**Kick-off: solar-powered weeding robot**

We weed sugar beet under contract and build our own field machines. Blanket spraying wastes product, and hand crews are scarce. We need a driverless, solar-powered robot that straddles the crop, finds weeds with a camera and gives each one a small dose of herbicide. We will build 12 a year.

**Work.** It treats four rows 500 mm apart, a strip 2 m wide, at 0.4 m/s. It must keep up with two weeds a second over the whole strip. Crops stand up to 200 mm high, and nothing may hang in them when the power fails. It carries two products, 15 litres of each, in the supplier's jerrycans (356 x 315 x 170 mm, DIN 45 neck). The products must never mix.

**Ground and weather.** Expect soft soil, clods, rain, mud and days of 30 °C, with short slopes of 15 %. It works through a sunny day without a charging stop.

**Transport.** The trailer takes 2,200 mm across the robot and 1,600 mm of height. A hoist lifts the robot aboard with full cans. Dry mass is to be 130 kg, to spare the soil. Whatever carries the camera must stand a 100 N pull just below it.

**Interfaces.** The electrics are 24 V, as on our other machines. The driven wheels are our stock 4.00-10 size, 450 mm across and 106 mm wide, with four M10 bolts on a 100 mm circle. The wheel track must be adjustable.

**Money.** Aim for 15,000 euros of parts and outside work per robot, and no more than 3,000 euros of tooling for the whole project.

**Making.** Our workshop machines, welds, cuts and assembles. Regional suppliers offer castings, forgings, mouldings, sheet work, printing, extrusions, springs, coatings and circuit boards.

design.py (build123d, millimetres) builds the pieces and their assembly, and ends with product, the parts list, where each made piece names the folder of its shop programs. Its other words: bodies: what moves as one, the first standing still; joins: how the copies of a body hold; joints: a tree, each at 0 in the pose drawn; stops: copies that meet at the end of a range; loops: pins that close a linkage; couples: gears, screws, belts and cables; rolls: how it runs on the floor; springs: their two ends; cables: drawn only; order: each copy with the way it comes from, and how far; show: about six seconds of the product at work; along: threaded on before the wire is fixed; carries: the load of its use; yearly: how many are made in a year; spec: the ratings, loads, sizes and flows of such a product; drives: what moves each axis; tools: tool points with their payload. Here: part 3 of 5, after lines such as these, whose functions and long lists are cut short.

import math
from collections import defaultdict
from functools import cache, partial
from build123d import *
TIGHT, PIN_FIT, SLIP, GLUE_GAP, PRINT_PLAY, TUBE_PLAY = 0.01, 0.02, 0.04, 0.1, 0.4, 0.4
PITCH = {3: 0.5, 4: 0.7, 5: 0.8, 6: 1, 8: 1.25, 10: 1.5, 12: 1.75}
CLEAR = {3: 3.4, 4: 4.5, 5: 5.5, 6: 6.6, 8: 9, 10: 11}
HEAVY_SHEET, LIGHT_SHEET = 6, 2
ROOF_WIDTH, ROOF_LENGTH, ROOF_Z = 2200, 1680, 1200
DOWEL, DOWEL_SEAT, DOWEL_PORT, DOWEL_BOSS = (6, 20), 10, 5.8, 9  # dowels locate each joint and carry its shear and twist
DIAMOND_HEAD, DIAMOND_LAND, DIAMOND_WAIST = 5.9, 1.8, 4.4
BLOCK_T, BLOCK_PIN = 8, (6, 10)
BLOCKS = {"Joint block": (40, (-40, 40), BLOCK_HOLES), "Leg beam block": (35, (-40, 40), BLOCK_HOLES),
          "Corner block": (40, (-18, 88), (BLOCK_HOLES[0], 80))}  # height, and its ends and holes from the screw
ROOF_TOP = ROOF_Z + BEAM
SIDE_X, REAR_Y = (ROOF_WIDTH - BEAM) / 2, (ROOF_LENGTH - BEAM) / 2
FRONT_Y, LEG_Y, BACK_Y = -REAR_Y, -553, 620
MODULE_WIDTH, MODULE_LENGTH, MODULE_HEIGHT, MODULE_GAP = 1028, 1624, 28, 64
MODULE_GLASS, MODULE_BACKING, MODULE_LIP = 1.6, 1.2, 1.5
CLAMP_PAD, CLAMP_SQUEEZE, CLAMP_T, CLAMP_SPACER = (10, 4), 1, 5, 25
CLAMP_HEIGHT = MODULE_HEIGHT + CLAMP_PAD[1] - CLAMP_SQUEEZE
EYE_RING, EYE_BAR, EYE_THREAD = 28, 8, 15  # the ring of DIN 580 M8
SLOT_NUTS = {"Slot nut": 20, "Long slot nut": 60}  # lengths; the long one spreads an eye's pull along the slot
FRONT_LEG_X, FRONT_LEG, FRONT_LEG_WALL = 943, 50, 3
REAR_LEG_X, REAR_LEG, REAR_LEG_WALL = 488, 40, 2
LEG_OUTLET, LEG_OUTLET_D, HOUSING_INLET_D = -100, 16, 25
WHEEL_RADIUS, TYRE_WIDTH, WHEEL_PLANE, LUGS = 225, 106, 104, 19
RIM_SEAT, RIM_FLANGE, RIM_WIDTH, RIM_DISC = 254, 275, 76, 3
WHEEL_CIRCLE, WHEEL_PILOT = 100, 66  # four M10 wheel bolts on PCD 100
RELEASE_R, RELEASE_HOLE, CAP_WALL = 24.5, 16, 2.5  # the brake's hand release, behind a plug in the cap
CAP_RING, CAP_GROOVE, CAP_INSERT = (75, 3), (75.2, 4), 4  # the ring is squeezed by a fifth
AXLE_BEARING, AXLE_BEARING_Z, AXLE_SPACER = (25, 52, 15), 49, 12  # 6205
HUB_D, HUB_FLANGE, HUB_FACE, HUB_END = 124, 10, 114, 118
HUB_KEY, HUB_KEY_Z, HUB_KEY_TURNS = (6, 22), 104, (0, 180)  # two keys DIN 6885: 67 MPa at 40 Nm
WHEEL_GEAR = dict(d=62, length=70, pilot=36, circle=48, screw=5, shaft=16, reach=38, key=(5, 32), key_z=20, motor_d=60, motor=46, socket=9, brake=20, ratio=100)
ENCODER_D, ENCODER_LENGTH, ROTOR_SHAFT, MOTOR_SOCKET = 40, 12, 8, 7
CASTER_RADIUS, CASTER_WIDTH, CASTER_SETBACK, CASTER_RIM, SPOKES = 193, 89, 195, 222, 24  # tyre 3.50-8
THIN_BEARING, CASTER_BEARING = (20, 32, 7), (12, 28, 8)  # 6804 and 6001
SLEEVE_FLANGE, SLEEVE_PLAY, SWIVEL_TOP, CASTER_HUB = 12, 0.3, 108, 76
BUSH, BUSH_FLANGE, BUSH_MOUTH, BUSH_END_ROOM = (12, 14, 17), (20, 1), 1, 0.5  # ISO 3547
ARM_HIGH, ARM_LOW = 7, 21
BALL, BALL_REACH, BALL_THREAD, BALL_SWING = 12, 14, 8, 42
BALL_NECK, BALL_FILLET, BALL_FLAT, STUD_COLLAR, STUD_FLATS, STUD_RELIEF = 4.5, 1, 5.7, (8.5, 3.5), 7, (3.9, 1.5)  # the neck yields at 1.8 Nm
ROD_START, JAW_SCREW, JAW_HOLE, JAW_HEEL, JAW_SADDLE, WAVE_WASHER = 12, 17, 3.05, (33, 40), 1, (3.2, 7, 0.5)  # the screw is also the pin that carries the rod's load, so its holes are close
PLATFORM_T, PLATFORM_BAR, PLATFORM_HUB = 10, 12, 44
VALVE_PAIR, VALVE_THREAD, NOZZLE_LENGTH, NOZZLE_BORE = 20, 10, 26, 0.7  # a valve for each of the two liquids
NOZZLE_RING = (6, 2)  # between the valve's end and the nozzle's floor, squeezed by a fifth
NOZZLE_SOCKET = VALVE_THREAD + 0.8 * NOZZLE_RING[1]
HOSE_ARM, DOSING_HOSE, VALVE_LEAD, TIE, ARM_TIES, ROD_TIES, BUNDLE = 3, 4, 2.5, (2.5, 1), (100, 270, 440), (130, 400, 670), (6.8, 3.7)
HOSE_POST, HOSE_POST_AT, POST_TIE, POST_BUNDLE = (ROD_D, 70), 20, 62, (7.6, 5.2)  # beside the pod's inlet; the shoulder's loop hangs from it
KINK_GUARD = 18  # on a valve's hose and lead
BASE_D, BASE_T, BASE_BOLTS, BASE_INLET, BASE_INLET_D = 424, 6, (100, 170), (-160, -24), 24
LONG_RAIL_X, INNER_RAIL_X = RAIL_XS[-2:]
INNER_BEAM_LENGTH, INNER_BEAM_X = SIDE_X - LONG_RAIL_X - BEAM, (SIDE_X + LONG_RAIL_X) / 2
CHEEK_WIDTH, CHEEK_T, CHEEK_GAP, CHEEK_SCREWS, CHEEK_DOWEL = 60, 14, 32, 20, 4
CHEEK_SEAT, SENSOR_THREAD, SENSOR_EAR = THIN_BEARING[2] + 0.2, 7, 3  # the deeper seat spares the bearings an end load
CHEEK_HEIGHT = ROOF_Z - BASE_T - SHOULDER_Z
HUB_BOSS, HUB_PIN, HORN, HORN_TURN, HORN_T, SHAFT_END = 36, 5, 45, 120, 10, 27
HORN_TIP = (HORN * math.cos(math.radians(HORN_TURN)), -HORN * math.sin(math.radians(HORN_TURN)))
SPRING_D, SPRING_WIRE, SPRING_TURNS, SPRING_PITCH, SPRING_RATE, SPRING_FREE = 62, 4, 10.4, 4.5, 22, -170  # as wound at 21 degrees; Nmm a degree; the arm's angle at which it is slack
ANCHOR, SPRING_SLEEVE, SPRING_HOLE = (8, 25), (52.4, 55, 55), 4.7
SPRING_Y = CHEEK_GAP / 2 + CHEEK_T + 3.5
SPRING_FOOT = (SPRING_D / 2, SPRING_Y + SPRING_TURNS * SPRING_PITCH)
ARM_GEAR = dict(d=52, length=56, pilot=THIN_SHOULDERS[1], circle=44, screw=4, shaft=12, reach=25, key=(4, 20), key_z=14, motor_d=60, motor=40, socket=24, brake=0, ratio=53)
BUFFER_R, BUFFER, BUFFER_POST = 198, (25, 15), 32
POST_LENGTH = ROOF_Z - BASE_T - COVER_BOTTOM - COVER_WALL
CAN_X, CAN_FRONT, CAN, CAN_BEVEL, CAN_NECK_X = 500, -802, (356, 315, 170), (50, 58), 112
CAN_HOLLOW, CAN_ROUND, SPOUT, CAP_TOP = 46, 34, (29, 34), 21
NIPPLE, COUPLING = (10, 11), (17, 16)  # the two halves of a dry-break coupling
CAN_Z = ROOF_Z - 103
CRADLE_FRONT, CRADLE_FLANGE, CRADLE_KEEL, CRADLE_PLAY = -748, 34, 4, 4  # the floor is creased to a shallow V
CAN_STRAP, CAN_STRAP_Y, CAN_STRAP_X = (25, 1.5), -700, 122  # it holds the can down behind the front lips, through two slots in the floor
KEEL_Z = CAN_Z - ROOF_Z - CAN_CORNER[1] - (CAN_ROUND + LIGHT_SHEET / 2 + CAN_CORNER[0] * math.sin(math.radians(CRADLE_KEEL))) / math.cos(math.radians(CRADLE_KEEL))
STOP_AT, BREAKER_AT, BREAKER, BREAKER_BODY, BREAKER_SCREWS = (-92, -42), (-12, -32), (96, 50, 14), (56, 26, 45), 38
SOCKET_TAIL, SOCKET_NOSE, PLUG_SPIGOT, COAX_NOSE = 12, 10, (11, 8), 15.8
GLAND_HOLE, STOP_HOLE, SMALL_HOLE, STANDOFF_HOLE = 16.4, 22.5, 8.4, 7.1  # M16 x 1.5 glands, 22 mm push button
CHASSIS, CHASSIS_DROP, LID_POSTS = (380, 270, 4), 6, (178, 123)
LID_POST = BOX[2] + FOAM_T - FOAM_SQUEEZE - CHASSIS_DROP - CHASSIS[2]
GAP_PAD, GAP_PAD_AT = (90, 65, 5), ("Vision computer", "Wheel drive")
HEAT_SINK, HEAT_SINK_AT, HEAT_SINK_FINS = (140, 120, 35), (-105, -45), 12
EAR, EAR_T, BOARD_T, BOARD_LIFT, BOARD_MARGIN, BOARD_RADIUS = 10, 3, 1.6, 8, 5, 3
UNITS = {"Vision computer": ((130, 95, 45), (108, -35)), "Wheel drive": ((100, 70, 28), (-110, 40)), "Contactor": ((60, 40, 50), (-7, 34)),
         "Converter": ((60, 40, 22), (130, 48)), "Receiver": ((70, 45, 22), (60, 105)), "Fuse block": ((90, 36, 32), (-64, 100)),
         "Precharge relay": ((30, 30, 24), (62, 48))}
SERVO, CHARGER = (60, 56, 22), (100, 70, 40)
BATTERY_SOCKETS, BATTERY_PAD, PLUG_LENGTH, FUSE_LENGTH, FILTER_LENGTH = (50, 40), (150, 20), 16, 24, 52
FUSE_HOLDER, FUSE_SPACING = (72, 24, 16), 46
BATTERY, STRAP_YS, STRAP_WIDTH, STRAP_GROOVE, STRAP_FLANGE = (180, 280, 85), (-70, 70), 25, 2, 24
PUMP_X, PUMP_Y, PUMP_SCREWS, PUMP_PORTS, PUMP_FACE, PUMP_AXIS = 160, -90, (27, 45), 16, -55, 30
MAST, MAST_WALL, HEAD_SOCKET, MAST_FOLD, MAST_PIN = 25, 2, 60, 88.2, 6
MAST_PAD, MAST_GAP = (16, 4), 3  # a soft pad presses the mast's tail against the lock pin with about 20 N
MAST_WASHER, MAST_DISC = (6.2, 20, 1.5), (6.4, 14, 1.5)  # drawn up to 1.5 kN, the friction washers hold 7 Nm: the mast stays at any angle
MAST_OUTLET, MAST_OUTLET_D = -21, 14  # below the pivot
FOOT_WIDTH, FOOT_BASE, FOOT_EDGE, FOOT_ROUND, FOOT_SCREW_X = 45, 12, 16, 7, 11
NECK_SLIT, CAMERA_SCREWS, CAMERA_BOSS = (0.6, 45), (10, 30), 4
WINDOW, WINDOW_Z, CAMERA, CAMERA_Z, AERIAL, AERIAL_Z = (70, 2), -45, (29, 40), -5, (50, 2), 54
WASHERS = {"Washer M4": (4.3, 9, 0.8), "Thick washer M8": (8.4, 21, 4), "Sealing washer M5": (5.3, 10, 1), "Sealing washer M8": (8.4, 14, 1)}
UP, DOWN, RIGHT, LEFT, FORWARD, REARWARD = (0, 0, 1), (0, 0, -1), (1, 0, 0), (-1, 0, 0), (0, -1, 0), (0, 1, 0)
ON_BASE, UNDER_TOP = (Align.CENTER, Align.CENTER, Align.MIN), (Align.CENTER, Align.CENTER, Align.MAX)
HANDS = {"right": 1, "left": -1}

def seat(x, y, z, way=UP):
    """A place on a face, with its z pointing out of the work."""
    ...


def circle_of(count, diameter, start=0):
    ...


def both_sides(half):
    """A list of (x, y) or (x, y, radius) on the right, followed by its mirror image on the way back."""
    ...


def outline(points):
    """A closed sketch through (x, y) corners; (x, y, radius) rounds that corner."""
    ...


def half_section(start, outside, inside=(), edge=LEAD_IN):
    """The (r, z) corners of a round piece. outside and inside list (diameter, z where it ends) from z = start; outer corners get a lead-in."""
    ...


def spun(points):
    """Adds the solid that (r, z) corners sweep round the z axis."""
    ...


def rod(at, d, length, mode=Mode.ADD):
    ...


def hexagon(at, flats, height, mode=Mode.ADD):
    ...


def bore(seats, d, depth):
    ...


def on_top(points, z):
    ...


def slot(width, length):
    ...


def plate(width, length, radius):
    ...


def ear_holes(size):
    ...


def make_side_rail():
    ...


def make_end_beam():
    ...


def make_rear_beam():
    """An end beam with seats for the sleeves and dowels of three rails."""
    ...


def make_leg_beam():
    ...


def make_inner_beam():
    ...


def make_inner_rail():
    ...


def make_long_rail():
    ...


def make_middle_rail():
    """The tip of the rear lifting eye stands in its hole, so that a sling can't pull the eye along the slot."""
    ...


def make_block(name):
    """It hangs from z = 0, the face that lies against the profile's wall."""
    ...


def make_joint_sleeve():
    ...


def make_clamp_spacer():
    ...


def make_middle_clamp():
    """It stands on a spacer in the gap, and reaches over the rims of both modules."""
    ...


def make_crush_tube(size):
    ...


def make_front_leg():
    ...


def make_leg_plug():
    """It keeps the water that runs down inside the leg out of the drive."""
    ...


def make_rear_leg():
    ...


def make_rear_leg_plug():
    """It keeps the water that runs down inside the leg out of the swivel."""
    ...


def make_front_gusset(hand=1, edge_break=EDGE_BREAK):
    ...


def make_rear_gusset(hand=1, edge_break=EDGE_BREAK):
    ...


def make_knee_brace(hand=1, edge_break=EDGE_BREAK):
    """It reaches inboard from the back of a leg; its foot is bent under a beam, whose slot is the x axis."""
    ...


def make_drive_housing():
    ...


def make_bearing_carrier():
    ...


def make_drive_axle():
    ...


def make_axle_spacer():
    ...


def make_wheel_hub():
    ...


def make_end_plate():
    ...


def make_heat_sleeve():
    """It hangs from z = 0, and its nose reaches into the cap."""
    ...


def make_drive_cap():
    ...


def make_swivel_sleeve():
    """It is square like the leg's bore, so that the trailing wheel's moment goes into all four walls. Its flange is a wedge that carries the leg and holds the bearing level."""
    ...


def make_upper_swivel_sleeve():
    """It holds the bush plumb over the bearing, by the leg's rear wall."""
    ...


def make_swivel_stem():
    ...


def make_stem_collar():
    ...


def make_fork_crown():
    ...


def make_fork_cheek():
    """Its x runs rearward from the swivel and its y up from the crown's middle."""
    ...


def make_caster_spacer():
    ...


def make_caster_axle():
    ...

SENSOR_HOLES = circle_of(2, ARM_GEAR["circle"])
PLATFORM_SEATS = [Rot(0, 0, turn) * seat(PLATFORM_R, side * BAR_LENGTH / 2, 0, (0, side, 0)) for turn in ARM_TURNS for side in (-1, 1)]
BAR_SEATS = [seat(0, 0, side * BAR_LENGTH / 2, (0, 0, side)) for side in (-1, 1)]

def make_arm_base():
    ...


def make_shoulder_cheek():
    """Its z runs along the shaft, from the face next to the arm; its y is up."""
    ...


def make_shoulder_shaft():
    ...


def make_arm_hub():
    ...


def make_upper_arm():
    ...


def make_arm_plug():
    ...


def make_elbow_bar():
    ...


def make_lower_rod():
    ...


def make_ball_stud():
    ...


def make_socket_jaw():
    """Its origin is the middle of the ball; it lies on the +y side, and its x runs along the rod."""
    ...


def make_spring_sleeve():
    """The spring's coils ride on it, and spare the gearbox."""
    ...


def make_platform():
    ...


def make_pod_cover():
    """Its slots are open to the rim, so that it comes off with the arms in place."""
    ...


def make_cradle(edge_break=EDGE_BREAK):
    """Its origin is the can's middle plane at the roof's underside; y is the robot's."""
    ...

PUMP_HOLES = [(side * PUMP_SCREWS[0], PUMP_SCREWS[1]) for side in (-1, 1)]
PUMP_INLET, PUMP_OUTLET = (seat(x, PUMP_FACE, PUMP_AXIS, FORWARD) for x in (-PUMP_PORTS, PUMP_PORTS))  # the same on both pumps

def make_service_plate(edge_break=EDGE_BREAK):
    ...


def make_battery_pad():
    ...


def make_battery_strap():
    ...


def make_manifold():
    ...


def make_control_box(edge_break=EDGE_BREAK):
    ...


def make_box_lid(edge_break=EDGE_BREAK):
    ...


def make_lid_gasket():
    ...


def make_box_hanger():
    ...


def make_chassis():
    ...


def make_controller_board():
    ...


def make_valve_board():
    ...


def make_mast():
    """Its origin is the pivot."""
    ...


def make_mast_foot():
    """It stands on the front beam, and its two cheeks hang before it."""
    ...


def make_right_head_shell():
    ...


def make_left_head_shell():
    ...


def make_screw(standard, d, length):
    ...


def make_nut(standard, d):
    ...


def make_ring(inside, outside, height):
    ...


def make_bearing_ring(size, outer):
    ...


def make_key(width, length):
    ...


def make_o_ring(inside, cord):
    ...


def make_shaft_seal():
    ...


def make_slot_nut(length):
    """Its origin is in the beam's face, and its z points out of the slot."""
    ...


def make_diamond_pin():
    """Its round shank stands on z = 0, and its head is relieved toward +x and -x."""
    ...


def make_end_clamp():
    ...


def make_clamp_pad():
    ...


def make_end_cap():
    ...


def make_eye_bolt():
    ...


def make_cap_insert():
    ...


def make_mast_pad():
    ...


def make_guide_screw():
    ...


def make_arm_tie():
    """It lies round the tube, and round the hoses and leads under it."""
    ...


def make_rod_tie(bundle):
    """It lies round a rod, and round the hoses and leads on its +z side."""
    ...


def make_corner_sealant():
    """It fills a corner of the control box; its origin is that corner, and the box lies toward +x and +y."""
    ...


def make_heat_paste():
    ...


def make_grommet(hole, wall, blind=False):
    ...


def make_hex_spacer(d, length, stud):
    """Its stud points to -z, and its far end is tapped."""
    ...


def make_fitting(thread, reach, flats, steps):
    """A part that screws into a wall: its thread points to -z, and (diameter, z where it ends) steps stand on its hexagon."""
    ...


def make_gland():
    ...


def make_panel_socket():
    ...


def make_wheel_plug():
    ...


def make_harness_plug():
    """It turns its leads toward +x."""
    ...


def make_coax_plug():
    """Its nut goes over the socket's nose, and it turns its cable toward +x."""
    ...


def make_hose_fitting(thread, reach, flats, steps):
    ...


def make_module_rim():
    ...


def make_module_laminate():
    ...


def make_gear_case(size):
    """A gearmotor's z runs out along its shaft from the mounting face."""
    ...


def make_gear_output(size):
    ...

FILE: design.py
def make_stator(size):
    front = -size["length"]
    rear = front - size["motor"]
    with BuildPart() as stator:
        spun(half_section(rear, [(size["motor_d"], front)], [(ROTOR_SHAFT + 0.06, rear + 6), (size["motor_d"] / 2 + 1, front - 6), (ROTOR_SHAFT + 0.06, front)]))
        extrude(seat(1 - size["motor_d"] / 2, 0, front - size["socket"], LEFT) * plate(14, 14, 3), MOTOR_SOCKET + 1)
    return stator.part


def make_rotor(size):
    """Encoder disc, brake disc, magnets and sun pinion on one shaft."""
    front = -size["length"]
    rear = front - size["motor"]
    tail = rear - size["brake"]
    brake = [(ROTOR_SHAFT, rear - 8), (44, rear - 4)] if size["brake"] else []
    with BuildPart() as rotor:
        spun(half_section(tail - 6, [(26, tail - 4), *brake, (ROTOR_SHAFT, rear + 6.2), (size["motor_d"] / 2, front - 6.2), (ROTOR_SHAFT, front + 4), (ROTOR_SHAFT + 2, front + 17)], edge=0.3))
    return rotor.part


def make_wheel_brake():
    front = -WHEEL_GEAR["length"] - WHEEL_GEAR["motor"]
    with BuildPart() as brake:
        spun(half_section(front - WHEEL_GEAR["brake"], [(56, front)], [(ROTOR_SHAFT + 2, front - 8.2), (46, front - 3.8), (ROTOR_SHAFT + 2, front)]))
        rod(seat(RELEASE_R, 0, front - WHEEL_GEAR["brake"], DOWN), 6, ENCODER_LENGTH)  # a quarter turn of this knob holds the brake off
    return brake.part


def make_encoder(size):
    front = -size["length"] - size["motor"] - size["brake"]
    with BuildPart() as encoder:
        spun(half_section(front - ENCODER_LENGTH, [(ENCODER_D, front)], [(0, front - 7), (ENCODER_D - 8, front)]))
        rod(seat(1 - ENCODER_D / 2, 0, front - 4, LEFT), 7, MOTOR_SOCKET + 1)
    return encoder.part


def make_drive_rim():
    """Its z is the drive's."""
    lip, bed, half = RIM_FLANGE / 2, RIM_SEAT / 2, RIM_WIDTH / 2
    well = bed - 14
    barrel = [(lip, half), (lip, half - 3), (bed, half - 5), (bed, half - 18), (well, half - 25), (well, 0)]
    inside = [(well - 2, half - 24), (bed - 2, half - 17), (bed - 2, half - 3), (lip - 8, half)]
    with BuildPart() as rim:
        upper = barrel[:-1], inside
        ring = [*upper[0], *((r, -z) for r, z in reversed(upper[0])), *((r, -z) for r, z in reversed(upper[1])), *upper[1]]
        spun([(r, WHEEL_PLANE + z) for r, z in ring])
        spun([(WHEEL_PILOT / 2, HUB_FACE), (90, HUB_FACE), (well - 1, HUB_FACE - 12), (well - 1, HUB_FACE - 12 + RIM_DISC), (91, HUB_FACE + RIM_DISC), (WHEEL_PILOT / 2, HUB_FACE + RIM_DISC)])
        for turn in range(45, 360, 90):
            extrude(Rot(0, 0, turn) * Pos(0, 0, HUB_FACE + RIM_DISC) * outline([(52, -8, 5), (82, -28, 8), (82, 28, 8), (52, 8, 5)]), 3)
        bore(on_top(circle_of(4, WHEEL_CIRCLE), HUB_FACE + RIM_DISC), CLEAR[10], RIM_DISC)
        rod(seat(0, well - 1.5, HUB_FACE + 1, (0, -3, 2)), 8, 28)  # valve
    return rim.part


def casing(radius, width, seat_r, lip_r, rim_half, wall, grooves=()):
    """The section of a hollow tyre about z = 0; grooves run round its crown, and a rib round each wall next to the rim."""
    middle, shoulder = (radius + lip_r) / 2, width / 2 - 9
    crown = [p for z in grooves for p in ((radius, z + 1.5), (radius - 3, z + 1.5), (radius - 3, z - 1.5), (radius, z - 1.5))]
    rib = [(lip_r + 7, rim_half + 3), (lip_r + 8.5, rim_half + 5.5), (lip_r + 11, rim_half + 4.5)]
    skin = [(seat_r, rim_half - 5), (lip_r, rim_half - 3), (lip_r + 1, rim_half + 1), *rib, (middle, width / 2 + 2, 40), (radius - 6, shoulder, 16), (radius, 20), *crown]
    air = [(seat_r, rim_half - 13), (lip_r + 4, rim_half - 9), (middle, width / 2 - wall, 25), (radius - 4 - wall, shoulder - wall, 12)]
    half = air[::-1] + skin
    return half + [(p[0], -p[1], *p[2:]) for p in reversed(half)]


def make_drive_tyre():
    half, root = TYRE_WIDTH / 2, WHEEL_RADIUS - 15
    with BuildPart() as lug:
        side = [(root - 4, -6), (WHEEL_RADIUS - 0.2, -6), (WHEEL_RADIUS - 0.2, 8), (WHEEL_RADIUS - 4, 30), (WHEEL_RADIUS - 11, half), (root - 26, half), (root - 28, half - 6), (root - 11, half - 13)]
        extrude(Plane.XZ * outline(side), 60, both=True)
        extrude(Plane.YZ.offset(root - 40) * outline([(-18, -7), (2, -7), (34, 30), (43, half + 1), (23, half + 1), (15, 33)]), 60, mode=Mode.INTERSECT)
    with BuildPart() as tyre:
        spun(casing(root, TYRE_WIDTH - 4, RIM_SEAT / 2, RIM_FLANGE / 2, RIM_WIDTH / 2, 8))
        other = lug.part.mirror(Plane.XY)
        add([Rot(0, 0, 180 * k / LUGS - 90) * (other if k % 2 else lug.part) for k in range(2 * LUGS)], clean=False)
    return tyre.part


def make_swivel_bush():
    with BuildPart() as bush:
        spun(half_section(0, [BUSH_FLANGE, (BUSH[1] + PIN_FIT, BUSH[2])], [(BUSH[0], BUSH[2])], 0.3))
    return bush.part


def make_caster_rim():
    lip, half = CASTER_RIM / 2, 30
    bed, ring = lip - 9, lip - 32
    with BuildPart() as rim:
        with BuildSketch():
            Circle(bed - 4)
            Circle(ring, mode=Mode.SUBTRACT)
            with PolarLocations(ring + 9, SPOKES, 180 / SPOKES):
                Rectangle(10, 16, mode=Mode.SUBTRACT)
            with PolarLocations(ring / 2 + 1, SPOKES):
                Rectangle(ring, 2.5)
        extrude(amount=half - 6, both=True)
        rod(Pos(0, 0, -1.5), 2 * bed - 10, 3)
        section = [(bed - 5, half - 4), (lip - 5, half), (lip, half), (lip, half - 3), (bed, half - 5)]
        spun([*section, *((r, -z) for r, z in reversed(section))])
        rod(Pos(0, 0, -CASTER_HUB / 2), 40, CASTER_HUB)
        bore([Pos(0, 0, CASTER_HUB / 2)], 23, CASTER_HUB)
        bore([seat(0, 0, side * CASTER_HUB / 2, (0, 0, side)) for side in (-1, 1)], CASTER_BEARING[1] - TIGHT, CASTER_BEARING[2])
    return rim.part


def make_caster_tyre():
    with BuildPart() as tyre:
        spun(casing(CASTER_RADIUS, CASTER_WIDTH, CASTER_RIM / 2 - 9, CASTER_RIM / 2, 30, 8, (16, 6)))
        with PolarLocations(CASTER_RADIUS, 72, 2.5), Locations((0, 0, 34), (0, 0, -34)):
            Box(20, 4, 22, mode=Mode.SUBTRACT)
    return tyre.part


def make_spring_anchor():
    with BuildPart() as anchor:
        spun(half_section(-HORN_T, [(6, 0), ANCHOR, (13, ANCHOR[1] + 5.5)], edge=0.2))
        hexagon(Pos(0, 0, ANCHOR[1] + 2.5), 4, 3, Mode.SUBTRACT)
    return anchor.part


def spring_ends(angle):
    """In the shoulder's frame: the leg that stands in the base, and the eye on the horn's anchor."""
    return Vector(*SPRING_FOOT, CHEEK_HEIGHT + BASE_T / 2), (Rot(0, angle, 0) * Pos(HORN_TIP[0], SPRING_Y, HORN_TIP[1])).position


def make_return_spring(angle):
    """As it is wound up with the arm at that angle, in the shoulder's frame."""
    wire, eye, horn = SPRING_WIRE, (ANCHOR[0] + SPRING_WIRE) / 2, Rot(0, angle + HORN_TURN, 0) * Pos(0, SPRING_Y)
    with BuildPart() as spring:
        revolve(Pos(SPRING_D / 2, (SPRING_Y + SPRING_FOOT[1]) / 2) * plate(wire + 0.2, SPRING_FOOT[1] - SPRING_Y + wire + 0.2, 2), Axis.Y)
        rod(Pos(*SPRING_FOOT), wire, CHEEK_HEIGHT + BASE_T - 1)
        rod(horn * seat(SPRING_D / 2, 0, 0, RIGHT), wire - 0.2, HORN - eye - SPRING_D / 2)
        with Locations(horn * seat(HORN, 0, 0, REARWARD)):
            Torus(eye + 0.05, wire / 2)
    return spring.part


def make_angle_sensor():
    with BuildPart() as sensor:
        extrude(slot(10, ARM_GEAR["circle"] + 10), SENSOR_EAR)
        rod(Pos(), 34, 12)
        rod(Pos(0, 0, -2), ARM_GEAR["pilot"] - 0.1, 2)
        bore([seat(0, 0, -2, DOWN)], THIN_BEARING[0] + 3, 2.5)
        bore(on_top(SENSOR_HOLES, SENSOR_EAR), CLEAR[3], SENSOR_EAR)
    return sensor.part


def make_unit(size, fins=0):
    """A boxed electrical unit with two ears, and a row of keyed plugs on top."""
    width, length, height = size
    with BuildPart() as unit:
        extrude(plate(width + 2 * EAR, length, 3), EAR_T)
        extrude(plate(width - 2, length, 3), height - 8)
        with Locations((0, 0, height - 8)):
            Box(width - 12, 12, 8, align=ON_BASE)
            if fins:
                with Locations((0, length / 4 + 3), (0, -length / 4 - 3)), GridLocations((width - 12) / (fins - 1), 0, fins, 1):
                    Box(2, length / 2 - 14, 8, align=ON_BASE)
        bore(on_top(ear_holes(size), EAR_T), CLEAR[4], EAR_T)
    return unit.part


BATTERY_POLES = [seat(side * BATTERY_SOCKETS[0], -BATTERY[1] / 2 - PLUG_LENGTH, BATTERY_SOCKETS[1], FORWARD) for side in (-1, 1)]
BATTERY_DATA = seat(0, -BATTERY[1] / 2 - PLUG_LENGTH, 12, FORWARD)  # the gauge's keyed M8 plug


def make_battery():
    with BuildPart() as battery:
        extrude(plate(*BATTERY[:2], 8), BATTERY[2])
        fillet(battery.faces().sort_by(Axis.Z)[-1].edges(), 5)
        with Locations(*on_top([(0, y) for y in STRAP_YS], BATTERY[2])):
            Box(BATTERY[0], STRAP_WIDTH + 0.4, STRAP_GROOVE, align=UNDER_TOP, mode=Mode.SUBTRACT)
        for at in BATTERY_POLES:
            rod(at * Pos(0, 0, -PLUG_LENGTH), 20, PLUG_LENGTH)
        rod(BATTERY_DATA * Pos(0, 0, -PLUG_LENGTH), 10, PLUG_LENGTH)
        bore(BATTERY_POLES, 8, 12)
    return battery.part


FUSE_SEATS = [Pos(side * FUSE_SPACING / 2, 0, FUSE_HOLDER[2]) for side in (1, -1)]


def make_fuse_holder():
    """An insulated bar on the plus pole, with a way for each of the two fuses."""
    with BuildPart() as holder:
        extrude(plate(*FUSE_HOLDER[:2], 6), FUSE_HOLDER[2])
        with Locations((0, 0, FUSE_HOLDER[2])):
            CounterBoreHole(CLEAR[8] / 2, 7.5, FUSE_HOLDER[2] - 6, FUSE_HOLDER[2])
        bore(FUSE_SEATS, 8, 12)
    return holder.part


def make_gap_pad():
    with BuildPart() as pad:
        extrude(plate(*GAP_PAD[:2], 2), GAP_PAD[2])
    return pad.part


def make_heat_sink():
    width, length, height = HEAT_SINK
    with BuildPart() as sink:
        Box(width, length, 4, align=ON_BASE)
        with GridLocations((width - 2) / (HEAT_SINK_FINS - 1), 0, HEAT_SINK_FINS, 1):
            Box(2, length, height, align=ON_BASE)
    return sink.part


def make_pump():
    with BuildPart() as pump:
        extrude(plate(2 * PUMP_SCREWS[0] + 12, -2 * PUMP_FACE, 5), EAR_T + 1)
        extrude(Plane.XZ.offset(-PUMP_FACE) * Pos(0, PUMP_AXIS - 1) * plate(60, 52, 8), -40)
        rod(seat(0, PUMP_FACE + 40, PUMP_AXIS, REARWARD), 44, 78)
        bore([PUMP_INLET, PUMP_OUTLET], 12, 10)
        bore(on_top(PUMP_HOLES, EAR_T + 1), CLEAR[4], EAR_T + 1)
    return pump.part


VALVE_INLET, VALVE_PLUG, VALVE_REACH = seat(0, 0, 46, RIGHT), seat(0, 0, 28, RIGHT), PLUG_LENGTH + KINK_GUARD


def make_dosing_valve():
    with BuildPart() as valve:
        spun(half_section(-PLATFORM_T - VALVE_THREAD, [(VALVE_THREAD, 0), (17, 36), (12, 52)]))
        rod(VALVE_INLET, 9, PLUG_LENGTH)
        rod(VALVE_PLUG, 8, PLUG_LENGTH)
        for port, d in ((VALVE_INLET, DOSING_HOSE), (VALVE_PLUG, VALVE_LEAD)):
            with Locations(port * Pos(0, 0, PLUG_LENGTH)):
                Cone(d / 2 + 2, d / 2 + 0.8, KINK_GUARD, align=ON_BASE)
        bore([VALVE_INLET * Pos(0, 0, VALVE_REACH)], DOSING_HOSE, VALVE_REACH + 1)
        bore([Pos(0, 0, VALVE_INLET.position.Z)], 2, VALVE_INLET.position.Z + PLATFORM_T + VALVE_THREAD)
    return valve.part


def make_nozzle():
    with BuildPart() as nozzle:
        spun([(0, 0), (6.5, 0), (6.5, 13), (4, 16), (3, NOZZLE_LENGTH), (0, NOZZLE_LENGTH)])
        hexagon(Pos(), 14, 8)
        rod(Pos(), VALVE_THREAD, NOZZLE_SOCKET, Mode.SUBTRACT)
        rod(Pos(), 2, NOZZLE_LENGTH - 2, Mode.SUBTRACT)
        rod(Pos(), NOZZLE_BORE, NOZZLE_LENGTH, Mode.SUBTRACT)
    return nozzle.part


def can_section(inset):
    half, high = CAN[0] / 2 - inset, CAN[2] / 2 - inset
    return outline(both_sides([(x, y, CAN_ROUND) for x, y in ((half - CAN_BEVEL[0], high), (half, high - CAN_BEVEL[1]), (half, CAN_BEVEL[1] - high), (half - CAN_BEVEL[0], -high))]))


def can_body(inset):
    """A jerrycan lying on its side; its z runs from the shoulder, where the handle is, to the bottom."""
    with BuildPart(mode=Mode.PRIVATE) as body:
        extrude(Pos(0, 0, inset) * can_section(inset), CAN[1] - 2 * inset)
        fillet(body.faces().sort_by(Axis.Z)[0].edges(), 26 - inset)
        fillet(body.faces().sort_by(Axis.Z)[-1].edges(), 10 - inset)
        hollow = [(-82 - inset, -1), (-60 - inset, CAN_HOLLOW + inset, 16), (44 + inset, CAN_HOLLOW + inset, 16), (66 + inset, -1)]
        extrude(Plane.XZ * outline(hollow), CAN[2], both=True, mode=Mode.SUBTRACT)
    return body.part


def make_can():
    with BuildPart() as can:
        add(can_body(0))
        extrude(Plane.YZ * Pos(0, 10.5) * plate(32, 20, 9), 95, both=True)
        rod(seat(CAN_NECK_X, 0, 2, DOWN), 42, 20)
        add(can_body(2), mode=Mode.SUBTRACT)
        rod(seat(CAN_NECK_X, 0, 4, DOWN), 36, 22, Mode.SUBTRACT)
    return can.part


CAP_SPOUT = seat(0, 0, SPOUT[0], REARWARD)


def make_can_cap():
    """Its nipple has a valve that shuts as the coupling comes off."""
    with BuildPart() as cap:
        spun(half_section(2, [(50, CAP_TOP)], [(42, 18), (4, CAP_TOP)], 1.5))
        spun(half_section(CAP_TOP, [(NIPPLE[0] - 1, CAP_TOP + 2.5), (NIPPLE[0], CAP_TOP + NIPPLE[1])], [(4, CAP_TOP + NIPPLE[1])], 0))
        with PolarLocations(25, 12), Locations((0, 0, 3)):
            Cylinder(1.5, 16, align=ON_BASE)
    return cap.part


def make_can_coupling():
    """It latches on the cap's nipple and swivels there; its spout points to +y."""
    with BuildPart() as coupling:
        spun(half_section(CAP_TOP, [(COUPLING[0], CAP_TOP + COUPLING[1])], [(NIPPLE[0] - 0.9, CAP_TOP + 2.4), (NIPPLE[0] + 0.05, CAP_TOP + NIPPLE[1] + 2), (0, CAP_TOP + COUPLING[1])]))
        rod(CAP_SPOUT * Pos(0, 0, 6), 10, SPOUT[1] - 6)
        rod(CAP_SPOUT, 4, SPOUT[1], Mode.SUBTRACT)
        with Locations((0, -COUPLING[0] / 2, CAP_TOP + 4)):
            Box(9, 5, 5)  # the latch's button
    return coupling.part


def make_can_strap():
    """It runs round the can and under the cradle's floor. Its origin is the can's middle, and its buckle lies on the upper bevel at +x."""
    width, t = CAN_STRAP
    keel = KEEL_Z + ROOF_Z - CAN_Z - LIGHT_SHEET / 2
    under = keel + CAN_STRAP_X * math.tan(math.radians(CRADLE_KEEL))
    with BuildSketch(mode=Mode.PRIVATE) as inside:
        add(can_section(0))
        add(outline([(CAN_STRAP_X, 0), (-CAN_STRAP_X, 0), (-CAN_STRAP_X, under), (0, keel), (CAN_STRAP_X, under)]))
    with BuildPart() as strap:
        with BuildSketch(Plane.XZ):
            offset(inside.sketch, t, kind=Kind.INTERSECTION)
            add(inside.sketch, mode=Mode.SUBTRACT)
        extrude(amount=width / 2, both=True)
        bevel = Plane(((CAN[0] - CAN_BEVEL[0]) / 2, 0, (CAN[2] - CAN_BEVEL[1]) / 2), x_dir=REARWARD, z_dir=(CAN_BEVEL[1], 0, CAN_BEVEL[0]))
        extrude(bevel.offset(t / 2) * plate(width + 8, 36, 4), 10)
    return strap.part


def make_stop_button():
    with BuildPart() as button:
        spun([(0, -16), (11, -16), (11, 0), (15, 0), (15, 9), (10, 10), (10, 18), (20, 19), (20, 30, 5), (0, 33)])
    return button.part


def make_stop_contacts():
    with BuildPart() as block:
        extrude(plate(30, 40, 3), 46)
        rod(Pos(), 22, 16, Mode.SUBTRACT)
    return block.part


def make_breaker():
    with BuildPart() as breaker:
        extrude(plate(*BREAKER[:2], 4), 4)
        extrude(plate(BREAKER_BODY[0] + 8, BREAKER[1] - 6, 4), BREAKER[2])
        extrude(plate(*BREAKER_BODY[:2], 1), -BREAKER_BODY[2])
        bore(on_top([(-BREAKER_SCREWS, 0), (BREAKER_SCREWS, 0)], 4), CLEAR[4], 4)
    return breaker.part


CAMERA_THREADS = [seat(-CAMERA[0] / 2, 0, z, LEFT) for z in CAMERA_SCREWS]


def make_camera():
    with BuildPart() as camera:
        extrude(plate(CAMERA[0], CAMERA[0], 2), CAMERA[1])
        rod(seat(0, 0, 0, DOWN), CAMERA[0] - 3, 34)
        rod(Pos(0, 0, CAMERA[1]), 12, 12)
        bore(CAMERA_THREADS, 3, 5)
    return camera.part


def make_aerial():
    with BuildPart() as aerial:
        spun([(0, 0), (AERIAL[0] / 2, 0), (AERIAL[0] / 2, AERIAL[1]), (17, AERIAL[1]), (16, 36, 8), (0, 36)])
    return aerial.part


def make_lock_pin():
    with BuildPart() as pin:
        spun(half_section(-FOOT_WIDTH - 7, [(MAST_PIN, 0), (12, 9), (6, 12)]))
    return pin.part


# The pieces: what makes each one, and what it is

shapes, pieces = {}, {}
ALUMINIUM, PROFILE, SHEET, STAINLESS = "aluminium 6061-T6", "aluminium 6063-T6", "aluminium 5052-H32", "stainless steel 303"
BLACK, GREEN, PALE = "black paint", "#2fa83c paint", "#c5d2d0 paint"


def made(name, make, material, finish, threads=()):
    shapes[name] = cache(make)
    pieces[name] = {"folder": name.lower().replace(" ", "_"), "material": material, "finish": finish, **({"threads": list(threads)} if threads else {})}


def bought(name, make, sold_as, finish=None, material=None, grams=None, threads=()):
    words = {"bought": sold_as, "finish": finish, "material": material, "grams": grams, "threads": list(threads)}
    shapes[name], pieces[name] = cache(make), {word: value for word, value in words.items() if value}


def thread(d, at, depth, male=False, pitch=None):
    """A thread that starts at a seat and runs against its z."""
    return {"male": male, "d": d, "pitch": pitch or PITCH[d], "from": at.position, "to": (at * Pos(0, 0, -depth)).position}


made("Side rail", make_side_rail, PROFILE, BLACK)
made("End beam", make_end_beam, PROFILE, BLACK)
made("Rear beam", make_rear_beam, PROFILE, BLACK)
made("Leg beam", make_leg_beam, PROFILE, BLACK)
made("Inner beam", make_inner_beam, PROFILE, BLACK)
made("Inner rail", make_inner_rail, PROFILE, BLACK)
made("Long rail", make_long_rail, PROFILE, BLACK)
made("Middle rail", make_middle_rail, PROFILE, BLACK)
for name in BLOCKS:
    made(name, partial(make_block, name), ALUMINIUM, "aluminium")
made("Joint sleeve", make_joint_sleeve, ALUMINIUM, "aluminium")
made("Middle clamp", make_middle_clamp, SHEET, "aluminium")
made("Clamp spacer", make_clamp_spacer, ALUMINIUM, "aluminium")
made("Front leg", make_front_leg, PROFILE, BLACK)
made("Leg plug", make_leg_plug, "rubber EPDM", "black rubber")
made("Rear leg", make_rear_leg, PROFILE, BLACK)
made("Rear leg plug", make_rear_leg_plug, "rubber EPDM", "black rubber")
CRUSH_TUBES = {FRONT_LEG: "Long crush tube", REAR_LEG: "Short crush tube"}
for size, name in CRUSH_TUBES.items():
    made(name, partial(make_crush_tube, size), STAINLESS, "stainless steel")
for side, hand in HANDS.items():
    made(f"{side.title()} front gusset", partial(make_front_gusset, hand), SHEET, BLACK)
    made(f"{side.title()} rear gusset", partial(make_rear_gusset, hand), SHEET, BLACK)
    made(f"{side.title()} knee brace", partial(make_knee_brace, hand), SHEET, BLACK)
made("Drive housing", make_drive_housing, ALUMINIUM, BLACK)
made("Bearing carrier", make_bearing_carrier, ALUMINIUM, BLACK)
made("Drive axle", make_drive_axle, "alloy steel 42CrMo4", "zinc steel")
made("Axle spacer", make_axle_spacer, STAINLESS, "stainless steel")
made("Wheel hub", make_wheel_hub, "steel C45", "zinc steel")
made("End plate", make_end_plate, "stainless steel 304", "stainless steel")
made("Heat sleeve", make_heat_sleeve, ALUMINIUM, "aluminium")
made("Drive cap", make_drive_cap, "PA12", GREEN)
made("Swivel sleeve", make_swivel_sleeve, ALUMINIUM, "black anodised aluminium")
made("Upper swivel sleeve", make_upper_swivel_sleeve, ALUMINIUM, "aluminium")
made("Swivel stem", make_swivel_stem, "alloy steel 42CrMo4", "zinc steel")
made("Stem collar", make_stem_collar, STAINLESS, "stainless steel")
made("Fork crown", make_fork_crown, ALUMINIUM, BLACK)
made("Fork cheek", make_fork_cheek, ALUMINIUM, BLACK)
made("Caster axle", make_caster_axle, STAINLESS, "stainless steel")

made("Caster spacer", make_caster_spacer, STAINLESS, "stainless steel")
made("Arm base", make_arm_base, ALUMINIUM, BLACK)
made("Shoulder cheek", make_shoulder_cheek, ALUMINIUM, "aluminium")
made("Shoulder shaft", make_shoulder_shaft, STAINLESS, "stainless steel")
made("Arm hub", make_arm_hub, ALUMINIUM, "aluminium")
made("Upper arm", make_upper_arm, PROFILE, "aluminium")
made("Arm plug", make_arm_plug, "PA12", "black plastic")
made("Spring sleeve", make_spring_sleeve, "PA12", "black plastic")
made("Elbow bar", make_elbow_bar, ALUMINIUM, "aluminium", [thread(5, at, BALL_THREAD + 2) for at in BAR_SEATS])
made("Lower rod", make_lower_rod, ALUMINIUM, BLACK)
made("Ball stud", make_ball_stud, STAINLESS, "stainless steel", [thread(5, Pos(0, 0, BALL_REACH + BALL_THREAD), BALL_THREAD - STUD_RELIEF[1], True)])
made("Socket jaw", make_socket_jaw, "acetal (POM)", "black plastic")
made("Platform", make_platform, ALUMINIUM, "aluminium", [thread(5, at, BALL_THREAD + 2) for at in PLATFORM_SEATS])
made("Pod cover", make_pod_cover, "ASA", "black plastic")
made("Cradle", make_cradle, SHEET, "aluminium")
made("Service plate", make_service_plate, SHEET, BLACK)
made("Battery pad", make_battery_pad, "foam", "black foam")
made("Battery strap", make_battery_strap, SHEET, BLACK)
made("Manifold", make_manifold, "stainless steel 316", "stainless steel")
made("Control box", make_control_box, SHEET, PALE)
made("Box lid", make_box_lid, SHEET, PALE)
made("Lid gasket", make_lid_gasket, "foam", "black foam")
made("Box hanger", make_box_hanger, SHEET, BLACK)
made("Chassis", make_chassis, SHEET, "aluminium")
made("Controller board", make_controller_board, "FR4", "green plastic")
made("Valve board", make_valve_board, "FR4", "green plastic")
made("Mast foot", make_mast_foot, ALUMINIUM, BLACK)
made("Mast", make_mast, PROFILE, BLACK)
made("Right head shell", make_right_head_shell, "PA12", GREEN)
made("Left head shell", make_left_head_shell, "PA12", GREEN)

MODULE = f"lightweight solar module 190 W 36 V, {MODULE_LENGTH} x {MODULE_WIDTH}, with {MODULE_GLASS} mm toughened glass"
bought("Module rim", make_module_rim, MODULE, BLACK, PROFILE, 2200)
bought("Module laminate", make_module_laminate, MODULE, "#1b1f36 paint", "glass", 9800)
for name, length in SLOT_NUTS.items():
    bought(name, partial(make_slot_nut, length), f"slot nut M8 x {length} with spring ball, for a 10 mm slot", "zinc steel", "mild steel S235", round(0.85 * length), [thread(8, Pos(0, 0, -0.8), 9.2)])
bought("Frame dowel", partial(make_ring, 0, *DOWEL), "ISO2338 {}x{}".format(*DOWEL))
bought("Diamond pin", make_diamond_pin, f"diamond locating pin, shank {DOWEL[0]} m6 x {DOWEL_SEAT}, head {DIAMOND_HEAD} x {DOWEL[1] - DOWEL_SEAT} with lands of {DIAMOND_LAND}", "stainless steel", "stainless steel 420", 3.5)
bought("Block pin", partial(make_ring, BLOCK_PIN[0] - 2.4, BLOCK_PIN[0] + SLIP, BLOCK_PIN[1]), "spring pin ISO 8752 {} x {}".format(*BLOCK_PIN), "stainless steel", "stainless spring steel 301", 1.4)
bought("End clamp", make_end_clamp, f"end clamp for solar modules, {CLAMP_HEIGHT} mm high", "aluminium", PROFILE, 38)
bought("Clamp pad", make_clamp_pad, "self-adhesive rubber strip {} x {}, 50 Shore A".format(*CLAMP_PAD), "black rubber", "rubber EPDM", 2)
bought("End cap", make_end_cap, "end cap for profile 45 x 45", "black plastic", "PA6", 7)
bought("Eye bolt", make_eye_bolt, "lifting eye bolt M8, grade 80, 200 kg at any angle", "blackened steel", "alloy steel 42CrMo4", 55, [thread(8, Pos(), EYE_THREAD, True)])
for (name, size), sold_as in zip(WASHERS.items(), ("ISO7089 M4", "thick washer DIN 7349 M8", "bonded sealing washer M5", "bonded sealing washer M8")):
    bought(name, partial(make_ring, *size), sold_as, "stainless steel", "stainless steel 304")
bought("Leg grommet", partial(make_grommet, LEG_OUTLET_D, FRONT_LEG_WALL), "slit grommet 10 x 16", "black rubber", "rubber EPDM", 2)
bought("Mast grommet", partial(make_grommet, MAST_OUTLET_D, MAST_WALL), "grommet 8 x 14", "black rubber", "rubber EPDM", 2)
bought("Base grommet", partial(make_grommet, BASE_INLET_D, BASE_T), "grommet 18 x 24", "black rubber", "rubber EPDM", 4)
bought("Release plug", partial(make_grommet, RELEASE_HOLE, CAP_WALL, True), "blind grommet 16", "#2fa83c rubber", "rubber EPDM", 2)
for unit, size, sold_as, grams in (
        ("Wheel", WHEEL_GEAR, "planetary gear motor 24 V 180 W brushless, 100:1, class F, with winding thermistor, spring-applied brake, hand release, encoder for 125 C and 3 m of lead", (950, 650, 620, 260, 40)),
        ("Arm", ARM_GEAR, "planetary servo gear motor 24 V 100 W brushless, 53:1, with encoder", (400, 260, 300, 130, 30))):
    holes = on_top(circle_of(4, size["circle"], 45 * (size is ARM_GEAR)), 0)
    bought(f"{unit} gearbox", partial(make_gear_case, size), sold_as, "blackened steel", "steel C45", grams[0], [thread(size["screw"], at, 14) for at in holes])
    bought(f"{unit} gear output", partial(make_gear_output, size), sold_as, "steel", "alloy steel 42CrMo4", grams[1])
    bought(f"{unit} stator", partial(make_stator, size), sold_as, "aluminium", ALUMINIUM, grams[2])
    bought(f"{unit} rotor", partial(make_rotor, size), sold_as, "steel", "steel C45", grams[3])
    bought(f"{unit} encoder", partial(make_encoder, size), sold_as, "black plastic", "PA6-GF30", grams[4])
    bought(f"{unit} shaft key", partial(make_key, *size["key"]), "parallel key DIN 6885 A {0} x {0} x {1}".format(*size["key"]), "steel", "steel C45")
    if size["brake"]:
        bought("Wheel brake", make_wheel_brake, sold_as, "zinc steel", "mild steel S235", 330)
bought("Hub key", partial(make_key, *HUB_KEY), "parallel key DIN 6885 A {0} x {0} x {1}".format(*HUB_KEY), "steel", "steel C45")
# The faces of the 6804 and 6001 bearings lie open to mud and rain, and the 6205's carrier holds no grease, so all are 2RS types, greased for life
for name, number, size in (("Axle", "6205-2RS", AXLE_BEARING), ("Thin", "6804-2RS", THIN_BEARING), ("Caster", "6001-2RS", CASTER_BEARING)):
    bought(f"{name} bearing inner", partial(make_bearing_ring, size, False), f"BEARING {number}")
    bought(f"{name} bearing outer", partial(make_bearing_ring, size, True), f"BEARING {number}")
bought("Swivel bush", make_swivel_bush, "flanged wrapped bush ISO 3547, {} x {} x {}, bronze lined with PTFE".format(*BUSH), "bronze", "phosphor bronze")
bought("Shaft seal", make_shaft_seal, "double-lip shaft seal 32 x 52 x 7", "black rubber", "rubber NBR", 18)
bought("Cap ring", partial(make_o_ring, *CAP_RING), "ORING {}x{}".format(*CAP_RING))
bought("Nozzle ring", partial(make_o_ring, *NOZZLE_RING), "ORING {}x{}".format(*NOZZLE_RING), material="rubber FKM")
bought("Heat paste", make_heat_paste, "thermal gap filler paste, 3 W/mK", "grey rubber", "silicone", 3)
bought("Cap insert", make_cap_insert, "INSERT M3x4")
DRIVE_WHEEL, CASTER_WHEEL = "wheel 4.00-10, lug tyre on a steel rim, 4 x 100", "wheel 3.50-8, 386 x 89, grey tyre on a plastic rim"
bought("Drive rim", make_drive_rim, DRIVE_WHEEL, "#a9b2ba paint", "steel DC01", 2400)
bought("Drive tyre", make_drive_tyre, DRIVE_WHEEL, "black rubber", "rubber NR", 3300)
bought("Caster rim", make_caster_rim, CASTER_WHEEL, "#b9bcc0 plastic", "PP", 750)
bought("Caster tyre", make_caster_tyre, CASTER_WHEEL, "#8f8f8c rubber", "rubber NR", 1700)
bought("Cheek dowel", partial(make_ring, 0, CHEEK_DOWEL, 12), "ISO2338 4x12")
bought("Wave washer", partial(make_ring, *WAVE_WASHER), "DIN137 M3", "stainless steel")
bought("Hub pin", partial(make_ring, 0, HUB_PIN, 32), "ISO2338 5x32")
bought("Spring anchor", make_spring_anchor, "shoulder screw {} x {}, M6".format(*ANCHOR), "stainless steel", STAINLESS, 17, [thread(6, Pos(), HORN_T, True)])
SPRINGS = {ARM_HIGH: "Return spring of a high arm", ARM_LOW: "Return spring of a low arm"}
for angle, name in SPRINGS.items():
    turns = SPRING_TURNS - (ARM_LOW - SPRING_FREE) / 360
    sold_as = f"torsion spring, wire {SPRING_WIRE}, {turns:.2f} left-hand turns of {SPRING_D * SPRING_TURNS / turns:.0f} when slack, {SPRING_RATE} Nmm/deg, zinc-plated"
    bought(name, partial(make_return_spring, angle), sold_as, "zinc steel", "spring steel", 215)
bought("Sensor magnet", partial(make_ring, 0, 12, 3), "sensor magnet 12 x 3, N35, diametrically magnetised, nickel-plated", "nickel", "magnet NdFeB", 2.6)
bought("Angle sensor", make_angle_sensor, "magnetic absolute angle sensor 5 V, 14 bit, potted", "black plastic", "PA6-GF30", 25)
bought("Buffer", partial(make_fitting, 6, BASE_T, 0, [BUFFER]), "rubber buffer {} x {} with M6 stud, 70 Shore A, 350 N/mm".format(*BUFFER), "black rubber", "rubber NR", 16, [thread(6, Pos(), BASE_T, True)])
for name, d, length, stud in (("Buffer post", 6, BUFFER_POST, BASE_T), ("Cover post", 5, POST_LENGTH, 6), ("Lid post", 5, LID_POST, 9), ("Board spacer", 3, BOARD_LIFT, 4)):
    bought(name, partial(make_hex_spacer, d, length, stud), f"hexagon spacer M{d} x {length:g}, male and female", "aluminium", ALUMINIUM,
           threads=[thread(d, Pos(), stud, True), thread(d, Pos(0, 0, length), min(length - 1, 14))])
bought("Servo drive", partial(make_unit, SERVO, 6), "brushless servo drive 24 V, 8 A, 20 A peak, CAN, enable input, shorts its motor when off, sealed", "#2a4a8a paint", ALUMINIUM, 90)
bought("Dosing valve", make_dosing_valve, "solenoid dosing valve 24 V 4 W, FKM seals, with a clamping nut and kink guard for its hose and a strain relief on its lead", "stainless steel", "stainless steel 316", 58, [thread(VALVE_THREAD, Pos(0, 0, -6), PLATFORM_T + VALVE_THREAD - 6, True, 1)])
bought("Nozzle", make_nozzle, f"spot nozzle {NOZZLE_BORE} mm, M10 x 1", "stainless steel", "stainless steel 316", 13, [thread(VALVE_THREAD, Pos(0, 0, NOZZLE_SOCKET), NOZZLE_SOCKET, pitch=1)])
bought("Arm tie", make_arm_tie, "cable tie 2.5 x 150", "black plastic", "PA6", 0.4)
for name, bundle in (("Rod tie", BUNDLE), ("Post tie", POST_BUNDLE)):
    bought(name, partial(make_rod_tie, bundle), "cable tie 2.5 x 100", "black plastic", "PA6", 0.2)
bought("Hose post", partial(make_fitting, 5, BASE_T, 0, [HOSE_POST]), "round spacer {} x {} with M5 stud".format(*HOSE_POST), "aluminium", ALUMINIUM, threads=[thread(5, Pos(), BASE_T, True)])
bought("Can", make_can, "jerrycan 15 litres, neck DIN 45", "#dfe9ea plastic", "HDPE", 750, [thread(42, Pos(CAN_NECK_X, 0, -1), 17, True, 4)])
bought("Can cap", make_can_cap, "cap DIN 45 with gasket, weighted suction tube, one-way air valve and self-closing nipple", "black plastic", "HDPE", 35, [thread(42, Pos(0, 0, 18), 16, pitch=4)])
bought("Can coupling", make_can_coupling, "dry-break elbow coupling with thumb latch, FKM seals, for 6 mm hose", "black plastic", "PP", 8)
bought("Can strap", make_can_strap, "lashing strap 25 x 1200 with cam buckle", "black fabric", "fabric", 70)
bought("Battery", make_battery, "lithium iron phosphate battery 25.6 V 20 Ah, 60 A, with protection circuit, thermistor, and a shunt and charge gauge that report by CAN", "black plastic", "PC-ABS V0", 6200,
       [thread(8, at, 12) for at in BATTERY_POLES])
BATTERY_FUSES = {"Main fuse": 80, "Charge fuse": 20}
for name, amperes in BATTERY_FUSES.items():
    bought(name, partial(make_fitting, 8, 10, 0, [(22, FUSE_LENGTH)]), f"terminal fuse {amperes} A 58 V, M8, with ring lug and boot", "black plastic", "PBT-GF30 V0", 30, [thread(8, Pos(), 10, True)])
bought("Fuse holder", make_fuse_holder, "insulated twin terminal bar for fuses, 58 V 150 A", "#b0202a plastic", "copper", 70, [thread(8, at, 12) for at in FUSE_SEATS])
bought("Minus terminal", partial(make_fitting, 8, 10, 0, [(26, FUSE_LENGTH)]), "terminal bolt M8 with two ring lugs and boot", "black plastic", "brass C360", 30, [thread(8, Pos(), 10, True)])
bought("Charger", partial(make_unit, CHARGER, 10), "solar charger with power tracking, 100 V in, 24 V 15 A, sealed", "#2a4a8a paint", ALUMINIUM, 550)
bought("Pump", make_pump, "diaphragm pump 24 V 10 W, 1.2 l/min, with a bypass valve set to 2 bar, FKM valves", "black plastic", "PP", 480, [thread(12, at, 10, pitch=1.5) for at in (PUMP_INLET, PUMP_OUTLET)])
bought("Strainer", partial(make_hose_fitting, 12, 8, 0, [(26, 38), (10, FILTER_LENGTH)]), "line strainer 40 mesh, M12 x 1.5", "#d8d8d0 plastic", "PP", 25, [thread(12, Pos(), 8, True, 1.5)])
bought("Filter", partial(make_hose_fitting, 12, 8, 0, [(22, 38), (10, FILTER_LENGTH)]), "line filter 100 mesh, M12 x 1.5", "#d8d8d0 plastic", "PP", 20, [thread(12, Pos(), 8, True, 1.5)])
bought("Check valve", partial(make_hose_fitting, 8, 8, 12, [(11, 26)]), "push-in check valve M8 with sealing ring, for 6 mm hose", "stainless steel", "stainless steel 316", 14, [thread(8, Pos(), 8, True)])
bought("Hose fitting", partial(make_hose_fitting, 8, 8, 12, [(11, 16)]), "push-in fitting M8 with sealing ring, for 4 mm hose", "stainless steel", "stainless steel 316", 9, [thread(8, Pos(), 8, True)])
bought("Pressure sensor", partial(make_fitting, 8, 8, 19, [(18, 30), (12, 42)]), "pressure sensor 0 to 6 bar, 5 V, M8 with sealing ring", "stainless steel", "stainless steel 316", 45, [thread(8, Pos(), 8, True)])
for name, sold_as, finish, grams, fins in (
        ("Vision computer", "fanless vision computer 12 V 25 W, cooled through its base", "aluminium", 850, 14), ("Wheel drive", "dual brushless drive 24 V, 2 x 10 A, 25 A peak, with brake outputs, thermistor inputs, enable input, CAN", "#2a4a8a paint", 260, 10),
        ("Contactor", "contactor 24 V 100 A with mirror contact, coil 12 V 3 W", "black plastic", 300, 0), ("Converter", "DC converter 24 V to 12 V 60 W, with enable input, 1 mA when off", "aluminium", 110, 6),
        ("Receiver", "RTK receiver with inertial sensor, mobile modem and wireless link, 12 V 4 W", "#70757a paint", 130, 0), ("Fuse block", "blade fuse block with two plus buses and a minus bus, 6 ways, 32 V 100 A", "black plastic", 170, 0),
        ("Precharge relay", "precharge relay with 22 ohm resistor and 2 A fuse, coil 12 V 0.4 W", "black plastic", 40, 0)):
    bought(name, partial(make_unit, UNITS[name][0], fins), sold_as, finish, "PBT-GF30 V0" if "plastic" in finish else ALUMINIUM, grams)
bought("Box standoff", partial(make_ring, 5, STANDOFF_HOLE, CHASSIS_DROP), f"STANDOFF M5x{CHASSIS_DROP}")
bought("Gap pad", make_gap_pad, "self-adhesive thermal gap pad {} x {} x {}, 5 W/mK".format(*GAP_PAD), "grey rubber", "silicone", 80)
bought("Heat sink", make_heat_sink, "extruded heat sink {} x {} x {}, 1 K/W".format(*HEAT_SINK), "black aluminium", PROFILE, 420)
bought("Corner sealant", make_corner_sealant, "silicone sealant", "grey plastic", "silicone", 9)
bought("Gland", make_gland, "GLAND M16", "black plastic")
bought("Vent", partial(make_fitting, 16, SOCKET_TAIL, 19, [(17, 8)]), "membrane vent M16", "black plastic", "PA6", 6, [thread(16, Pos(), SOCKET_TAIL, True, 1.5)])
for kind, make_plug, sold_as in (("Wheel", make_wheel_plug, "keyed slim motor connector, 3 x 25 A and 9 x 2 A, IP67, panel socket M16"),
                                 ("Harness", make_harness_plug, "keyed hybrid elbow connector, 2 x 25 A and 12 x 3 A, IP67, panel socket M16"),
                                 ("Data", make_harness_plug, "keyed shielded elbow connector, 4 data pairs and 4 x 3 A, IP67, panel socket M16")):
    bought(f"{kind} socket", make_panel_socket, sold_as, "black plastic", "PA6-GF30", 12, [thread(16, Pos(), SOCKET_TAIL, True, 1.5)])
    bought(f"{kind} plug", make_plug, sold_as, "black plastic", "PA6-GF30", 20)
COAX = "coaxial connector, N type, 50 ohm, IP67: bulkhead socket M16 and elbow plug for 3 mm cable"
bought("Coax socket", partial(make_fitting, 16, SOCKET_TAIL, 19, [(COAX_NOSE, SOCKET_NOSE + 4)]), COAX, "nickel", "brass C360", 30, [thread(16, Pos(), SOCKET_TAIL, True, 1.5)])
bought("Coax plug", make_coax_plug, COAX, "nickel", "brass C360", 45)
bought("Service socket", partial(make_fitting, 16, 12, 0, [(26, 6)]), "sealed network socket M16 with cap", "black plastic", "PA6", 20, [thread(16, Pos(), 12, True, 1.5)])
bought("Status lamp", partial(make_fitting, 8, 14, 0, [(11, 3)]), "panel LED 12 V, M8", "#4f8f7a plastic", "PC", 5, [thread(8, Pos(), 14, True)])
bought("Stub antenna", partial(make_fitting, 8, 10, 11, [(10, 48)]), "stub antenna for mobile and wireless links, M8", "black plastic", "TPE", 15, [thread(8, Pos(), 10, True)])
bought("Stop button", make_stop_button, "latching emergency stop button, 22 mm", "#d0202a plastic", "PA6", 35, [thread(22, Pos(), 16, True, 1.5)])
bought("Stop contacts", make_stop_contacts, "stop switch block, 3 break contacts 24 V 6 A", "black plastic", "PA6", 35, [thread(22, Pos(0, 0, 16), 16, pitch=1.5)])
bought("Main breaker", make_breaker, "main switch with 60 A circuit breaker fuse, 32 V, with splash cover and gasket", "black plastic", "PBT-GF30 V0", 140)
bought("Camera", make_camera, "colour camera 2 megapixel, 12 V 3 W, with lens, sealed", "black paint", ALUMINIUM, 130, [thread(3, at, 5) for at in CAMERA_THREADS])
bought("Window", partial(make_ring, 0, *WINDOW), "glass disc 70 x 2", "clear", "glass", 19)
bought("Satellite aerial", make_aerial, "active RTK helix antenna with 50 ohm coaxial lead, and compass with its own 5 V lead", "white plastic", "PC", 45)
bought("Lock pin", make_lock_pin, f"ball-lock pin {MAST_PIN} x {FOOT_WIDTH}", "stainless steel", "stainless steel 304", 22)
bought("Mast pad", make_mast_pad, "self-adhesive cellular rubber pad {} x {}".format(*MAST_PAD), "black foam", "foam", 0.2)
bought("Friction washer", partial(make_ring, *MAST_WASHER), "friction washer {} x {} x {}".format(*MAST_WASHER), "black plastic", "phenolic laminate", 0.6)
bought("Disc spring", partial(make_ring, *MAST_DISC), "conical spring washer DIN 6796 M6", "stainless steel", "stainless spring steel 301", 1.4)
bought("Guide screw", make_guide_screw, "nylon-tipped adjusting screw M5 x 10", "stainless steel", STAINLESS, 1, [thread(5, Pos(), 8.5, True)])


# Where each copy sits, what it moves with, and the order of assembly
# Each screw into metal that has no lock nut is set with threadlocker

places, bodies = defaultdict(list), defaultdict(list, frame=[])
joins, joints, loops, couples, drives, springs, tools, cables = [], [], [], [], [], [], [], []
slot_nuts = defaultdict(list)
SCREW_NAMES = {"ISO4762": "Cap screw M", "ISO7380": "Button screw M", "ISO10642": "Countersunk screw M", "ISO4017": "Wheel bolt M", "TAPPING": "Tapping screw "}
FLIP = Rot(0, 180, 0)


def copies(name):
    return [at * shapes[name]() for at in places[name]]


def place(name, at, body="frame"):
    places[name].append(at)
    bodies[body].append(f"{name}-{len(places[name])}")
    return bodies[body][-1]


def direction(at, way=UP):
    return (at * Pos(way)).position - at.position


def put(steps, what, way=None, travel=40):
    """One step of the order. `what` is a copy, several copies, or a group's name with its own steps."""
    if isinstance(what, tuple):
        steps.append({"group": what[0], "steps": what[1]})
        what = f"@{what[0]}"
    steps.append({"put": [what] if isinstance(what, str) else what, **({"from": way, "travel": travel} if way is not None else {})})
    return what


def fit(steps, name, at, body="frame", way=UP, travel=40):
    """Places a copy, and puts it on along a direction of its own."""
    return put(steps, place(name, at, body), direction(at, way) if steps else None, travel)


def fit_all(steps, name, seats, body="frame", travel=40):
    """Places a copy on each seat; those that go in the same way share a step."""
    ways = defaultdict(list)
    for at in seats:
        ways[tuple(round(v, 6) for v in direction(at))].append(place(name, at, body))
    return [copy for way, group in ways.items() for copy in put(steps, group, way, travel)]


def screws(steps, standard, d, length, seats, body="frame", travel=None):
    name = f"{SCREW_NAMES[standard]}{d}x{length}"
    if name not in pieces:
        bought(name, partial(make_screw, standard, d, length), f"{standard} {'' if standard == 'TAPPING' else 'M'}{d}x{length}", "stainless steel")
    return fit_all(steps, name, seats, body, travel or length + 2)


def nuts(steps, standard, d, seats, body="frame"):
    size = f"M{d}x1.5" if d == 16 else f"M{d}"
    name = f"{'Lock' if standard == 'ISO10511' else 'Thin'} nut {size}"
    if name not in pieces:
        bought(name, partial(make_nut, standard, d), f"{standard} {size}", "stainless steel")
    return fit_all(steps, name, seats, body, 20)


def washers(steps, name, seats):
    """Lays a washer on each seat, and gives the seats on top of them."""
    fit_all(steps, name, seats, travel=10)
    return [at * Pos(0, 0, WASHERS[name][2]) for at in seats]


def bolts(steps, standard, d, length, seats, grip, body="frame"):
    heads = screws(steps, standard, d, length, seats, body)
    nuts(steps, "ISO10511", d, [at * Pos(0, 0, -grip) * FLIP for at in seats], body)
    return heads


def bearing(steps, kind, at, housing, shaft, outer_body, inner_body, way=UP, in_housing="press"):
    """A bearing that is fast in its housing, and pressed onto its shaft."""
    outer, inner = place(f"{kind} bearing outer", at, outer_body), place(f"{kind} bearing inner", at, inner_body)
    put(steps, [outer, inner], direction(at, way), 60)
    joins.extend([[outer, housing, in_housing], [inner, shaft, "press"]])


def hinge(name, on, at, span=None, **words):
    joints.append({"name": name, "type": "hinge", "on": on, "moves": name, "at": at.position, "axis": direction(at), **({"range": span} if span else {}), **words})


def slot_at(x, y):
    """The kind and the place of the profile whose slot runs through a point."""
    beam = next((b for b in (FRONT_Y, LEG_Y, BACK_Y, REAR_Y) if abs(y - b) < 0.01), None)
    if beam == BACK_Y and abs(x) > LONG_RAIL_X:
        return "inner beam", math.copysign(INNER_BEAM_X, x)
    return ("rail", round(x)) if beam in (None, BACK_Y) else ("beam", round(beam))


def slot_seats(points, thickness, way=DOWN, nut="Slot nut"):
    """Sets a slot nut behind each (x, y) of the frame's underside or top, and gives the seats of their screws."""
    seats = []
    for x, y in points:
        kind, where = slot_at(x, y)
        at = Location(Plane((x, y, ROOF_Z if way == DOWN else ROOF_TOP), x_dir=REARWARD if kind == "rail" else RIGHT, z_dir=way))
        slot_nuts[kind, where].append(place(nut, at))
        seats.append(at * Pos(0, 0, thickness))
    return seats
